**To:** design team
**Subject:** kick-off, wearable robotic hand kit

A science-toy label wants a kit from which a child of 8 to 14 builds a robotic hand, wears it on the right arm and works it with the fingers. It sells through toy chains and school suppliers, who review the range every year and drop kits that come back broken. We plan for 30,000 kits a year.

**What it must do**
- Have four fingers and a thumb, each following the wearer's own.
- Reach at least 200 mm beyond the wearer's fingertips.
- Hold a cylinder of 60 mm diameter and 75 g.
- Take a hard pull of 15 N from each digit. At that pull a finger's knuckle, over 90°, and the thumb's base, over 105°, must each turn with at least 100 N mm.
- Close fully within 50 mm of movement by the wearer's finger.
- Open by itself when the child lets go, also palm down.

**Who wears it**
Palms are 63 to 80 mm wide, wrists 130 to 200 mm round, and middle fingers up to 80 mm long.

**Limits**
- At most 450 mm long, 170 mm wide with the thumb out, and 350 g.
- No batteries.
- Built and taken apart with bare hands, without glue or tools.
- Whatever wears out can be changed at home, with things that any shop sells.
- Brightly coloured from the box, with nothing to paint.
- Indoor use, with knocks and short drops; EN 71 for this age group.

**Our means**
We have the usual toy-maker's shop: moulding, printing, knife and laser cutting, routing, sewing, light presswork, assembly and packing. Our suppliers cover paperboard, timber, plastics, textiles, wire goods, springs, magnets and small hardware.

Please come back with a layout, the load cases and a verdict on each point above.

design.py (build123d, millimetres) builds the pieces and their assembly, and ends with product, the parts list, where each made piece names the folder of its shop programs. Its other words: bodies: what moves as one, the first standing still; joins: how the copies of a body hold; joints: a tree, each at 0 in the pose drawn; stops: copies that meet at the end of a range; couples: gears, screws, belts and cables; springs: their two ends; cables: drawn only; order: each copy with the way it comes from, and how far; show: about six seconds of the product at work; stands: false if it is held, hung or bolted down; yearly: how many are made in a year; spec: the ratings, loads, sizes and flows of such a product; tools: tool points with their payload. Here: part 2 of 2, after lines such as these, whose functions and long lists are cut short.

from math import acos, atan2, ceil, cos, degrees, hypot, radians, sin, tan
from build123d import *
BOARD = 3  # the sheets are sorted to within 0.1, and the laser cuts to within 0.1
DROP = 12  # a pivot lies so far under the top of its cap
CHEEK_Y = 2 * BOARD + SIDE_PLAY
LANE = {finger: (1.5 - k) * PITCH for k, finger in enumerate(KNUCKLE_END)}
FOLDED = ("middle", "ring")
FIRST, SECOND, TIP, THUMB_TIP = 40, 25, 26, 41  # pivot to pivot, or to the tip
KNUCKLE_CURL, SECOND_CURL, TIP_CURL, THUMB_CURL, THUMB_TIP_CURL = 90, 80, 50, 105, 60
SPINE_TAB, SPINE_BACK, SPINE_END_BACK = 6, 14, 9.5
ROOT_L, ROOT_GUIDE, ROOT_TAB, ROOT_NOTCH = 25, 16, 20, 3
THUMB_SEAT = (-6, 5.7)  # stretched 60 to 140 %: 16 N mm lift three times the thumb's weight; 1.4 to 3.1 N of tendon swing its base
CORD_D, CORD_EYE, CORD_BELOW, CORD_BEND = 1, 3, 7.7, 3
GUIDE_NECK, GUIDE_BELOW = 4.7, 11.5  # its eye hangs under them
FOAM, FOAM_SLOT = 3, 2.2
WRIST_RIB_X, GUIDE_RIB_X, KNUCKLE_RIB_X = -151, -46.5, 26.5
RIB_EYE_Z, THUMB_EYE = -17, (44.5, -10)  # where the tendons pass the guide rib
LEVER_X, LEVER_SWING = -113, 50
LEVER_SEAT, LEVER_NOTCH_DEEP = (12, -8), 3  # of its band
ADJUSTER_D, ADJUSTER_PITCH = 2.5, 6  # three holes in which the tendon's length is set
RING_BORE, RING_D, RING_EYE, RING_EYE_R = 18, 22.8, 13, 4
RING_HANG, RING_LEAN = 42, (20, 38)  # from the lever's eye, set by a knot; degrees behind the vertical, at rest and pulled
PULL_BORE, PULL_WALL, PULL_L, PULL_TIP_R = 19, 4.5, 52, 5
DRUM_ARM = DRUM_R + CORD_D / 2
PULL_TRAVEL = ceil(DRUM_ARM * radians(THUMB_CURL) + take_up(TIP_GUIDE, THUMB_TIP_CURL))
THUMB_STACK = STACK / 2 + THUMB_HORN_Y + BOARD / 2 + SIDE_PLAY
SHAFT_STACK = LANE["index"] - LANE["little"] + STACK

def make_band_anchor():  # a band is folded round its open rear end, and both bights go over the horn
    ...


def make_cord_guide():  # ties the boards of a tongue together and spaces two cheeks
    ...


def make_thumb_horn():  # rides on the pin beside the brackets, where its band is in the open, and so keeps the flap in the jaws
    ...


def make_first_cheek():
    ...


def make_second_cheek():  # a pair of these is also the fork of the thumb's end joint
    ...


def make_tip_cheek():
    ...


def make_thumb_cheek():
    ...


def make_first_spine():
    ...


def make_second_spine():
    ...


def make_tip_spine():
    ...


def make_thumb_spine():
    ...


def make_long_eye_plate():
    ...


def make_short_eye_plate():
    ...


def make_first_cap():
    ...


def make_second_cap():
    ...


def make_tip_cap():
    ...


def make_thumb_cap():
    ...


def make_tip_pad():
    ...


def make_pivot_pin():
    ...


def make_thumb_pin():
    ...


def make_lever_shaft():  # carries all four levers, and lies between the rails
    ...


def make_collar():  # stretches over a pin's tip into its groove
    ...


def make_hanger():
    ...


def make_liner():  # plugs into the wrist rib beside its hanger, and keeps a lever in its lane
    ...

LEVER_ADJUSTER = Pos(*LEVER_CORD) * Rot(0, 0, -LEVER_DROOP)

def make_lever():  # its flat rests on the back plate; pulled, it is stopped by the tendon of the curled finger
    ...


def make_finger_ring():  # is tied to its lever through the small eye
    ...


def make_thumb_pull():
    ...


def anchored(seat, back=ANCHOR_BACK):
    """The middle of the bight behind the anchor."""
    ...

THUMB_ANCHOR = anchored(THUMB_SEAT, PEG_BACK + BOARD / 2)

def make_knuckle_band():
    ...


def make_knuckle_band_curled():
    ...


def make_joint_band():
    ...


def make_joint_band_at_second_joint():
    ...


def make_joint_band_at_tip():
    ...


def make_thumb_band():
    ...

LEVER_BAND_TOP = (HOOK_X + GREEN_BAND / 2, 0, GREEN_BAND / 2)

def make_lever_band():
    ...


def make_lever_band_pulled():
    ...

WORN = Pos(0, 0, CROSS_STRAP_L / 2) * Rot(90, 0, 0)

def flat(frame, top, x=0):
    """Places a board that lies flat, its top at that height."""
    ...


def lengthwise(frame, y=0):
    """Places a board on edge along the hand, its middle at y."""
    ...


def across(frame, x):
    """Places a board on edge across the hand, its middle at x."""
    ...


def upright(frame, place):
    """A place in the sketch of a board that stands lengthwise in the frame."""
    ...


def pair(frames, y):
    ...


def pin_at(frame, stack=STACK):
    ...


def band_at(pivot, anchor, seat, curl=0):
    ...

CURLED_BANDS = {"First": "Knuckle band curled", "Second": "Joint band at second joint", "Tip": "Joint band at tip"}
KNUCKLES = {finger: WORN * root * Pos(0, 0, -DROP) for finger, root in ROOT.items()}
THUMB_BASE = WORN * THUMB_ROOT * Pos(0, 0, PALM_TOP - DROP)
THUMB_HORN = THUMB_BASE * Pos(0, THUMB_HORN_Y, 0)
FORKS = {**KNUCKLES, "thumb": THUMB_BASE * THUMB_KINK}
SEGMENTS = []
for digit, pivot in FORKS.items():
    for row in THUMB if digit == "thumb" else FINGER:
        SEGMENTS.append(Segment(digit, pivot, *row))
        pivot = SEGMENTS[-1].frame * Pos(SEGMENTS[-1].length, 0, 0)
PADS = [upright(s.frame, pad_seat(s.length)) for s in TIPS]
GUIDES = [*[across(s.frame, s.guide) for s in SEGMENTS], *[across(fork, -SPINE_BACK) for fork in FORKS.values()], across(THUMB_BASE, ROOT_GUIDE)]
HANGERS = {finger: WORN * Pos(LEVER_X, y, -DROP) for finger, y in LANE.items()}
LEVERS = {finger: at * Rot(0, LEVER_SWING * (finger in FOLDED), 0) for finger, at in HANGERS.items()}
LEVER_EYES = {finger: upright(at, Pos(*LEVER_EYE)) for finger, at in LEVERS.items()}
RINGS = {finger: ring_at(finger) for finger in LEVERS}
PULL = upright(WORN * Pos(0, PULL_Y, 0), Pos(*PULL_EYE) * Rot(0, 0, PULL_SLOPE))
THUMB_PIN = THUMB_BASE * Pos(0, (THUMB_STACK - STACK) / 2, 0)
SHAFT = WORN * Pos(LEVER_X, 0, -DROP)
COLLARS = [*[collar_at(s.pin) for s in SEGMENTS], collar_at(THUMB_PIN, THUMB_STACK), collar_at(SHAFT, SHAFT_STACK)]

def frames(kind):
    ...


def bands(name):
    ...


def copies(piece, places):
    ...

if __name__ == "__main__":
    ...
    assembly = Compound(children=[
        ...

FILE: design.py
        lengthwise(THUMB_HORN) * make_thumb_horn(),  # Thumb horn-1
        *copies(make_band_anchor(), map(lengthwise, FORKS.values())),  # Band anchor
        *copies(make_cord_guide(), GUIDES),  # Cord guide
        *copies(make_first_cheek(), pair(frames("First"), CHEEK_Y)),  # First cheek
        *copies(make_second_cheek(), pair([*frames("Second"), FORKS["thumb"] * Pos(-SECOND, 0, 0)], CHEEK_Y)),  # Second cheek
        *copies(make_tip_cheek(), pair(frames("Tip"), CHEEK_Y)),  # Tip cheek
        *copies(make_thumb_cheek(), pair(frames("Thumb"), CHEEK_Y)),  # Thumb cheek
        *copies(make_first_spine(), map(lengthwise, frames("First"))),  # First spine
        *copies(make_second_spine(), map(lengthwise, frames("Second"))),  # Second spine
        *copies(make_tip_spine(), map(lengthwise, frames("Tip"))),  # Tip spine
        *copies(make_thumb_spine(), map(lengthwise, frames("Thumb"))),  # Thumb spine
        *copies(make_long_eye_plate(), pair(frames("Long eye plate"), BOARD)),  # Long eye plate
        *copies(make_short_eye_plate(), pair(frames("Short eye plate"), BOARD)),  # Short eye plate
        *copies(make_first_cap(), [flat(frame, DROP) for frame in frames("First")]),  # First cap
        *copies(make_second_cap(), [flat(frame, DROP) for frame in frames("Second")]),  # Second cap
        *copies(make_tip_cap(), [flat(frame, DROP) for frame in frames("Tip")]),  # Tip cap
        *copies(make_thumb_cap(), [flat(frame, DROP) for frame in frames("Thumb")]),  # Thumb cap
        *copies(make_tip_pad(), [flat(pad, 0) for pad in PADS]),  # Tip pad
        *copies(make_pivot_pin(), [pin_at(s.pin) for s in SEGMENTS]),  # Pivot pin
        pin_at(THUMB_PIN, THUMB_STACK) * make_thumb_pin(),  # Thumb pin-1
        pin_at(SHAFT, SHAFT_STACK) * make_lever_shaft(),  # Lever shaft-1
        *copies(make_collar(), COLLARS),  # Collar
        *copies(make_liner(), pair(HANGERS.values(), CHEEK_Y - BOARD)),  # Liner
        *copies(make_hanger(), pair(HANGERS.values(), CHEEK_Y)),  # Hanger
        *copies(make_lever(), map(lengthwise, LEVERS.values())),  # Lever
        *copies(make_finger_ring(), [across(at, 0) for at in RINGS.values()]),  # Finger ring
        lengthwise(PULL) * make_thumb_pull(),  # Thumb pull-1
        *copies(make_knuckle_band(), bands("Knuckle band")),  # Knuckle band
        *copies(make_knuckle_band_curled(), bands("Knuckle band curled")),  # Knuckle band curled
        *copies(make_joint_band(), bands("Joint band")),  # Joint band
        *copies(make_joint_band_at_second_joint(), bands("Joint band at second joint")),  # Joint band at second joint
        *copies(make_joint_band_at_tip(), bands("Joint band at tip")),  # Joint band at tip
        band_at(THUMB_HORN, THUMB_ANCHOR, THUMB_SEAT) * make_thumb_band(),  # Thumb band-1
        *copies(make_lever_band(), [WORN * Pos(0, y, 0) for finger, y in LANE.items() if finger not in FOLDED]),  # Lever band
        *copies(make_lever_band_pulled(), [WORN * Pos(0, LANE[finger], 0) for finger in FOLDED]),  # Lever band pulled
    ])


# How it goes together and moves
def spot(frame, x=0, y=0, z=0):
    return [round(v, 3) for v in (frame * Pos(x, y, z)).position]


def toward(frame, x=0, y=0, z=0):
    return [round(v, 4) for v in ((frame * Pos(x, y, z)).position - frame.position).normalized()]


def put(names, frame=None, x=0, y=0, z=0):
    """A step of the order: these come from (x, y, z) of the frame."""
    step = {"put": [names] if isinstance(names, str) else list(names)}
    return step | ({"from": toward(frame, x, y, z), "travel": round(hypot(x, y, z))} if frame else {})


def group(name, steps, frame, **source):
    """Built aside, then put in as one."""
    return [{"group": name, "steps": steps}, put(f"@{name}", frame, **source)]


def both(piece, number):
    """The two copies that pair() makes for the frame of this number."""
    return [f"{piece}-{2 * number - 1}", f"{piece}-{2 * number}"]


def join(these, those, how="press"):
    joins.extend([a, b, how] for a in these for b in those)


def core(guide, middle, pairs, frame):
    """The middle board is pushed down into the guide's lap, and each pair of boards on its ends."""
    join([guide], [middle, *sum(pairs, [])])
    return [put(guide), put(middle, frame, z=20), *[put(board, frame, y=y) for boards in pairs for board, y in zip(boards, (10, -10))]]


def pinned(name, collar, fork, frame, travel=25):
    join([name], fork)
    join([f"Collar-{collar}"], [name], "snap")
    return [put(name, frame, y=travel), put(f"Collar-{collar}", frame, y=-10)]


def hooked(band, on, anchor, moves, seat):
    """Lists a band as a spring, and gives the step that hooks it on; "wound" is the nearest word"""
    springs.append({"copy": band, "from": [on, anchor], "to": [moves, seat]})
    return {"put": [band], "in_place": "wound"}


def hinge(name, on, moves, frame, swing, angle, straight, curled_up):
    """A hinge that stands at angle, with the pieces that meet at each end of its swing."""
    ends = [-angle, swing - angle]
    joints.append({"name": name, "type": "hinge", "on": on, "moves": moves, "at": spot(frame), "axis": toward(frame, y=1), "range": ends})
    stops.extend({"joint": name, "at": end, "between": stop} for end, stop in zip(ends, (straight, curled_up)))


def stroke(digit):
    return PULL_TRAVEL if digit == "thumb" else LEVER_SWING


def drawn_by_tendon(joint, digit, curl):
    # A free digit curls joint by joint from its base, and what it holds stops each in turn; the fixed ratios are true at both ends of the stroke only
    couples.append({"follows": joint, "drive": f"{digit} pull", "cable": True, "ratio": round(curl / stroke(digit), 4)})


def build_digit(digit, sides, plate, on):
    """Lists the bodies, joints and bands that hang on a fork, and gives the steps that build them."""
    number, behind = list(FORKS).index(digit) + 1, plate
    anchor, guide = f"Band anchor-{number}", f"Cord guide-{len(SEGMENTS) + number}"
    bodies[on] += [anchor, guide, *sides]
    join([anchor], [plate])
    steps, banding, capping = core(guide, anchor, [sides], FORKS[digit]), [], []
    for s in [s for s in SEGMENTS if s.digit == digit]:
        n = SEGMENTS.index(s) + 1
        k, b, p = [[other for other in SEGMENTS if getattr(other, same) == getattr(s, same)].index(s) + 1 for same in ("kind", "band", "plate")]
        middle, top, guide, band = f"{s.kind} spine-{k}", f"{s.kind} cap-{k}", f"Cord guide-{n}", f"{s.band}-{b}"
        cheeks, plates = both(f"{s.kind} cheek", k), both(s.plate, p)
        bodies[s.body] = [middle, *plates, top, guide, *cheeks]
        bodies[on] += [f"Pivot pin-{n}", f"Collar-{n}", band]
        join([middle], [top])
        join(cheeks, [top], "snap")
        hinge(s.joint, on, s.body, s.pivot, s.curl, s.angle, [top, behind], [cheeks[0], sides[0]])
        drawn_by_tendon(s.joint, digit, s.curl)
        steps += [*group(s.body, core(guide, middle, [plates, cheeks], s.frame), s.frame, x=25), *pinned(f"Pivot pin-{n}", n, sides, s.pin)]
        banding.append(hooked(band, on, spot(upright(s.pivot, Pos(*anchored(s.seat)))), s.body, spot(upright(s.frame, Pos(*s.seat)))))
        capping.append(put(top, s.frame, z=10))
        sides, behind, on = cheeks, top, s.body
    bodies[on].append(f"Tip pad-{number}")
    join([f"Tip pad-{number}"], [middle])
    return [*steps, *banding, *capping, put(f"Tip pad-{number}", PADS[number - 1], z=-8)]


def build_thumb():
    """Lists the thumb's first segment and its base, and gives the steps that build the whole thumb."""
    body, flap, drum, horn, guide = "thumb first segment", "Thumb flap-1", "Thumb drum-1", "Thumb horn-1", f"Cord guide-{len(GUIDES)}"
    flanges, fork = both("Thumb flange", 1), both("Second cheek", len(FORKS))
    bodies[body] = [flap, drum, horn, guide, *flanges]
    join([*flanges, horn], [flap])
    join(fork, [flap], "snap")
    hinge("thumb base", "frame", body, THUMB_BASE, THUMB_CURL, 0, [flap, "Palm plate-1"], [flanges[0], "Palm plate-1"])
    drawn_by_tendon("thumb base", "thumb", THUMB_CURL)
    return [*core(guide, drum, [flanges], THUMB_BASE), put(flap, THUMB_BASE, x=20), put(horn, THUMB_BASE, z=-15),
            *group("thumb end", build_digit("thumb", fork, flap, body), THUMB_BASE, z=-25)]


def build_lever(finger, number):
    """Lists the body and joint of a ring lever, and gives the step that hooks on its band."""
    at, body, pulled = HANGERS[finger], f"{finger} lever", finger in FOLDED
    lever, band = f"Lever-{number}", f"Lever band{' pulled' * pulled}-{[f for f in LANE if (f in FOLDED) == pulled].index(finger) + 1}"
    bodies[body] = [lever, f"Finger ring-{number}"]
    # The lever is stopped through its tendon, and can go further to take up slack; its range is that of a taut one
    hinge(f"{finger} pull", "frame", body, at, LEVER_SWING, LEVER_SWING * pulled, [lever, "Back plate-1"], [both("First cheek", number)[0], both("Knuckle lug", number)[0]])
    return hooked(band, "frame", spot(WORN * Pos(0, LANE[finger], 0), *LEVER_BAND_TOP), body, spot(upright(LEVERS[finger], Pos(*LEVER_SEAT))))


def passes(body, frame, at, heading=(1, 0, 0)):
    return [body, spot(frame, *at), toward(frame, *heading)]


def adjuster(body, frame, side):
    """The tendon's end is woven through three holes, the last at the frame's origin, and its tail is tucked under the loop, which nips it."""
    nip, under = -ADJUSTER_PITCH / 2, -side * ((BOARD + CORD_D) / 2 + 0.1)
    points = [passes(body, frame, (nip, under, z), (0, 0, -1)) for z in (CORD_BEND, 0)]
    points.append(passes(body, frame, (-1.5 * ADJUSTER_PITCH, -side * CORD_BEND, -CORD_BEND), (-1, 0, 0)))
    for k, way in enumerate((side, -side, side)):
        x = (k - 2) * ADJUSTER_PITCH
        points += [passes(body, frame, (x, 0, 0), (0, way, 0)), passes(body, frame, (x + ADJUSTER_PITCH / 2, way * (CORD_BEND + 0.2), 0))]
    return points[:-1]


def cord(points):
    return {"d": CORD_D, "finish": "white plastic", "through": points}


def tendon(digit):
    """From the adjuster through the guide rib and every guide; it is tied round the guide of the tip."""
    fork, segments = FORKS[digit], [s for s in SEGMENTS if s.digit == digit]
    if digit == "thumb":
        on = "thumb first segment"
        drum = [passes(body, THUMB_BASE * Rot(0, angle, 0), (0, 0, DRUM_ARM + 0.1), (-1, 0, 0)) for body, angle in (("frame", -15), ("frame", -45), (on, -150), (on, -190))]
        lead = [*adjuster("thumb pull", PULL * Pos(PULL_L, 0, 0), -1), passes("thumb pull", PULL, (PULL_L + CORD_BEND, -CORD_BEND, 0)),
                passes("frame", WORN, (GUIDE_RIB_X, *THUMB_EYE)), passes("frame", THUMB_BASE, (ROOT_L, 0, DROP + 2 * BOARD), (-4, 0, -1)), *drum,
                passes(on, THUMB_BASE, (ROOT_GUIDE, 0, -CORD_BELOW))]
    else:
        on, lever = "frame", upright(LEVERS[digit], LEVER_ADJUSTER)
        lead = [*adjuster(f"{digit} lever", lever, 1), passes(f"{digit} lever", lever, (1, CORD_BEND, CORD_BEND), (1, 0, 3)),
                passes(on, WORN, (GUIDE_RIB_X - 2 * BOARD, LANE[digit], RIB_EYE_Z - 2), (3, 0, 2)), passes(on, WORN, (GUIDE_RIB_X, LANE[digit], RIB_EYE_Z))]
    guides = [passes(on, fork, (-SPINE_BACK, 0, -CORD_BELOW)), *[passes(s.body, s.frame, (s.guide, 0, -CORD_BELOW)) for s in segments]]
    tip, loop = segments[-1], (GUIDE_BELOW + CORD_D - CORD_BELOW) / 2
    knot = [passes(tip.body, tip.frame, (tip.guide + loop * x, 0, loop * (z - 1) - CORD_BELOW), (z, 0, -x)) for x, z in ((1, 0), (0, -1), (-1, 0))]
    knot.append(passes(tip.body, tip.frame, (tip.guide - loop, 0, -CORD_BELOW), (0, 0, 1)))
    return cord([*lead, *guides, *knot])


def ring_cord(finger):
    """A loop through the eyes of a lever and its ring."""
    body, eye, at = f"{finger} lever", LEVER_EYES[finger], RINGS[finger]
    beside, above = 1.5 * CORD_BEND, RING_EYE + CORD_BEND + BOARD
    down, up = [[passes(body, at, (0, side * beside, RING_HANG - beside), (0, 0, -side)), passes(body, at, (side * CORD_BEND, side * CORD_BEND, above), (0, -1, -3 * side))] for side in (1, -1)]
    return cord([passes(body, eye, (0, 0, 0), (0, 1, 0)), *down, passes(body, at, (0, 0, RING_EYE), (-1, 0, 0)), *reversed(up), passes(body, eye, (0, -CORD_D, 0), (0, 1, 0))])


bodies, joins, joints, stops, couples, springs = {"frame": []}, [], [], [], [], []

# The fingers plug into the back plate
order = [put("Back plate-1")]
for number, finger in enumerate(KNUCKLES, 1):
    join(both("Knuckle lug", number), ["Back plate-1"])
    order += group(f"{finger} digit", build_digit(finger, both("Knuckle lug", number), "Back plate-1", "frame"), WORN, z=-70)

# The palm, with the thumb under it, slides into the notches of the lugs
ribs, walls, palm_keys, brackets = ["Guide rib-1", "Knuckle rib-1"], ["Thumb palm side-1", "Outer palm side-1"], ["Key-1", "Key-2", "Key-3"], both("Thumb bracket", 1)
join(ribs, walls)
join([*ribs, *walls, *palm_keys, *brackets], ["Palm plate-1"])
thumb = [*group("thumb digit", build_thumb(), WORN, z=-30), *pinned("Thumb pin-1", len(SEGMENTS) + 1, brackets, THUMB_PIN, 35)]
thumb_band = hooked("Thumb band-1", "frame", spot(upright(THUMB_HORN, Pos(*THUMB_ANCHOR))), "thumb first segment", spot(upright(THUMB_HORN, Pos(*THUMB_SEAT))))
order += group("palm", [put("Palm plate-1"), put(brackets, WORN, z=25), *thumb, put(ribs, WORN, z=30), thumb_band, put(walls[0], WORN, y=20), put(walls[1], WORN, y=-20),
                        put(palm_keys, WORN, z=-15)], WORN, x=-300)

# The wrist rib brings the liners in between the hangers; each lever is pushed up to the back plate as the shaft reaches it
hangers, liners = [[name for k in range(len(HANGERS)) for name in both(piece, k + 1)] for piece in ("Hanger", "Liner")]
join(hangers, ["Back plate-1", "Wrist rib-1"])
join(liners, ["Wrist rib-1"])
lever_bands = [build_lever(finger, number) for number, finger in enumerate(HANGERS, 1)]
order += [put(hangers, WORN, z=-25), *group("liners", [put("Wrist rib-1"), put(liners, WORN, x=15)], WORN, x=-130),
          *[put(f"Lever-{k + 1}", WORN, z=-30) for k in range(len(HANGERS))], *pinned("Lever shaft-1", len(COLLARS), [], SHAFT, 110), *lever_bands]

# The wearer's straps are threaded through the arm plate and its pad while both sides are open. The rails close the frame; the cross straps keep them on
stays, straps, rails = both("Stay", 1), both("Cross strap", 1), ["Thumb rail-1", "Outer rail-1"]
join(["Back plate-1", "Cuff-1", "Wrist rib-1", "Guide rib-1", "Arm plate-1", "Arm pad-1", "Hand bar-1"], rails)
join(straps, rails, "snap")
join(stays, ["Back plate-1"])
join([*stays, "Cuff-1"], ["Arm plate-1"])
arm_rest = [put("Arm plate-1"), put("Arm pad-1", WORN, z=-10), *[{"put": [name], "in_place": "threaded"} for name in ("Wrist strap-1", "Palm strap-1")]]
order += [put(stays, WORN, z=-25), *group("arm rest", arm_rest, WORN, z=-30), put("Cuff-1", WORN, x=-15), put(rails[1], WORN, y=-20),
          put("Hand bar-1", WORN, y=120), put(rails[0], WORN, y=20), put(straps, WORN, z=10)]

bodies["thumb pull"] = ["Thumb pull-1"]
joints.append({"name": "thumb pull", "type": "slide", "on": "frame", "moves": "thumb pull", "at": spot(PULL, PULL_L), "axis": toward(PULL, -1), "range": [0, PULL_TRAVEL],
               "after": {"middle pull": -LEVER_SWING}})
stops += [{"joint": "thumb pull", "at": end, "between": stop["between"]} for end, stop in zip((0, PULL_TRAVEL), [stop for stop in stops if stop["joint"] == "thumb base"])]
order += [*[put(f"Finger ring-{k + 1}", WORN, z=-40) for k in range(len(RINGS))], put("Thumb pull-1", WORN, z=-40)]


def pull(**digits):
    return {f"{digit} pull": round((part - (digit in FOLDED)) * stroke(digit), 1) for digit, part in digits.items()}


def made(name, material, finish):
    return {"folder": name.lower().replace(" ", "_"), "material": material, "finish": finish}


def band(colour):
    return {"bought": f"rubber band no. 10, 32 x 1.6 x 0.8, {colour}", "material": "rubber", "finish": {"red": "#e0242c plastic", "green": "#35a853 plastic"}[colour], "grams": 0.08}


BLUE, RED, YELLOW, WHITE = "#17568c paint", "#d41f26 paint", "#f2bc0c paint", "#f4f4f2 paint"
BARE = "maple"
PRINTED = {"Back plate": BLUE, "Outer rail": RED, "First cap": WHITE, "Thumb flap": WHITE, "Second cap": RED, "Tip cap": YELLOW, "Thumb cap": YELLOW,
           "First spine": RED, "Second spine": RED, "Hanger": WHITE}
BOARD_PIECES = ["Back plate", "Thumb rail", "Outer rail", "Cross strap", "Cuff", "Wrist rib", "Stay", "Arm plate", "Hand bar", "Key", "Palm plate", "Guide rib", "Knuckle rib",
                "Thumb palm side", "Outer palm side", "Knuckle lug", "Thumb bracket", "Thumb flap", "Thumb flange", "Thumb drum", "Thumb horn", "Band anchor", "Cord guide",
                "Long eye plate", "Short eye plate", "Hanger", "Liner", "Lever", "Finger ring", "Thumb pull",
                *[f"{kind} {piece}" for kind in ("First", "Second", "Tip", "Thumb") for piece in ("cheek", "spine", "cap")]]
PAYLOAD_KG = 0.075
RING_PULL_N, JOINT_NMM = 15, 100

product = {
    "name": "Wearable robotic hand kit",
    "yearly": 30000,
    "stands": False,  # it is worn
    "pieces": {
        **{name: made(name, "plywood", PRINTED.get(name, BARE)) for name in BOARD_PIECES},
        **{name: made(name, "acetal (POM)", "#e8dcc0 plastic") for name in ("Pivot pin", "Thumb pin", "Lever shaft")},
        "Collar": made("Collar", "rubber", "#4fbf7f plastic"),
        **{name: made(name, "foam", "#d41f26 plastic") for name in ("Tip pad", "Arm pad")},
        **{name: band("red") for name in ("Knuckle band", "Joint band", "Thumb band", *CURLED_BANDS.values())},
        **{name: band("green") for name in ("Lever band", "Lever band pulled")},
        **{name: {"bought": "hook-and-loop strap 20 x 250", "material": "fabric", "finish": "#d9bf8f plastic", "grams": 3} for name in ("Wrist strap", "Palm strap")},
    },
    "bodies": bodies,
    "joins": joins,
    "joints": joints,
    "stops": stops,
    "couples": couples,
    "springs": springs,
    # Nothing is electric, and the wearer is the only drive: the cables are five tendons and four ring cords, of 1 mm waxed polyester braid.
    "cables": [*map(tendon, FORKS), *map(ring_cord, RINGS)],
    "order": order,
    "tools": [{"on": f"Tip pad-{k}", "at": spot(pad, z=-FOAM), "payload_kg": PAYLOAD_KG} for k, pad in enumerate(PADS, 1)],
    "show": [{"move": pull(middle=0, ring=0), "seconds": 0.8},  # open
             {"move": pull(index=1, middle=1, ring=1, little=1), "seconds": 1.1},  # fist
             {"move": pull(index=0, middle=0, ring=0, little=0), "seconds": 0.8},
             {"move": pull(index=0.63, thumb=1), "seconds": 1.2},  # pinch
             {"move": pull(index=0.45, middle=0.5, ring=0.5, little=0.5, thumb=0.65), "seconds": 1.0},  # grip
             {"move": pull(index=0, middle=1, ring=1, little=0, thumb=0), "seconds": 1.1}],
    "spec": {"grams": 260,
             "work": [{"drive": "index pull", "by": "finger", "out": "index knuckle", "travel": KNUCKLE_CURL, "newtons": JOINT_NMM},
                      {"drive": "thumb pull", "by": "finger", "out": "thumb base", "travel": THUMB_CURL, "newtons": JOINT_NMM}],
             "loads": [{"joint": f"{digit} pull", "newtons": RING_PULL_N} for digit in ("index", "thumb")]},
}
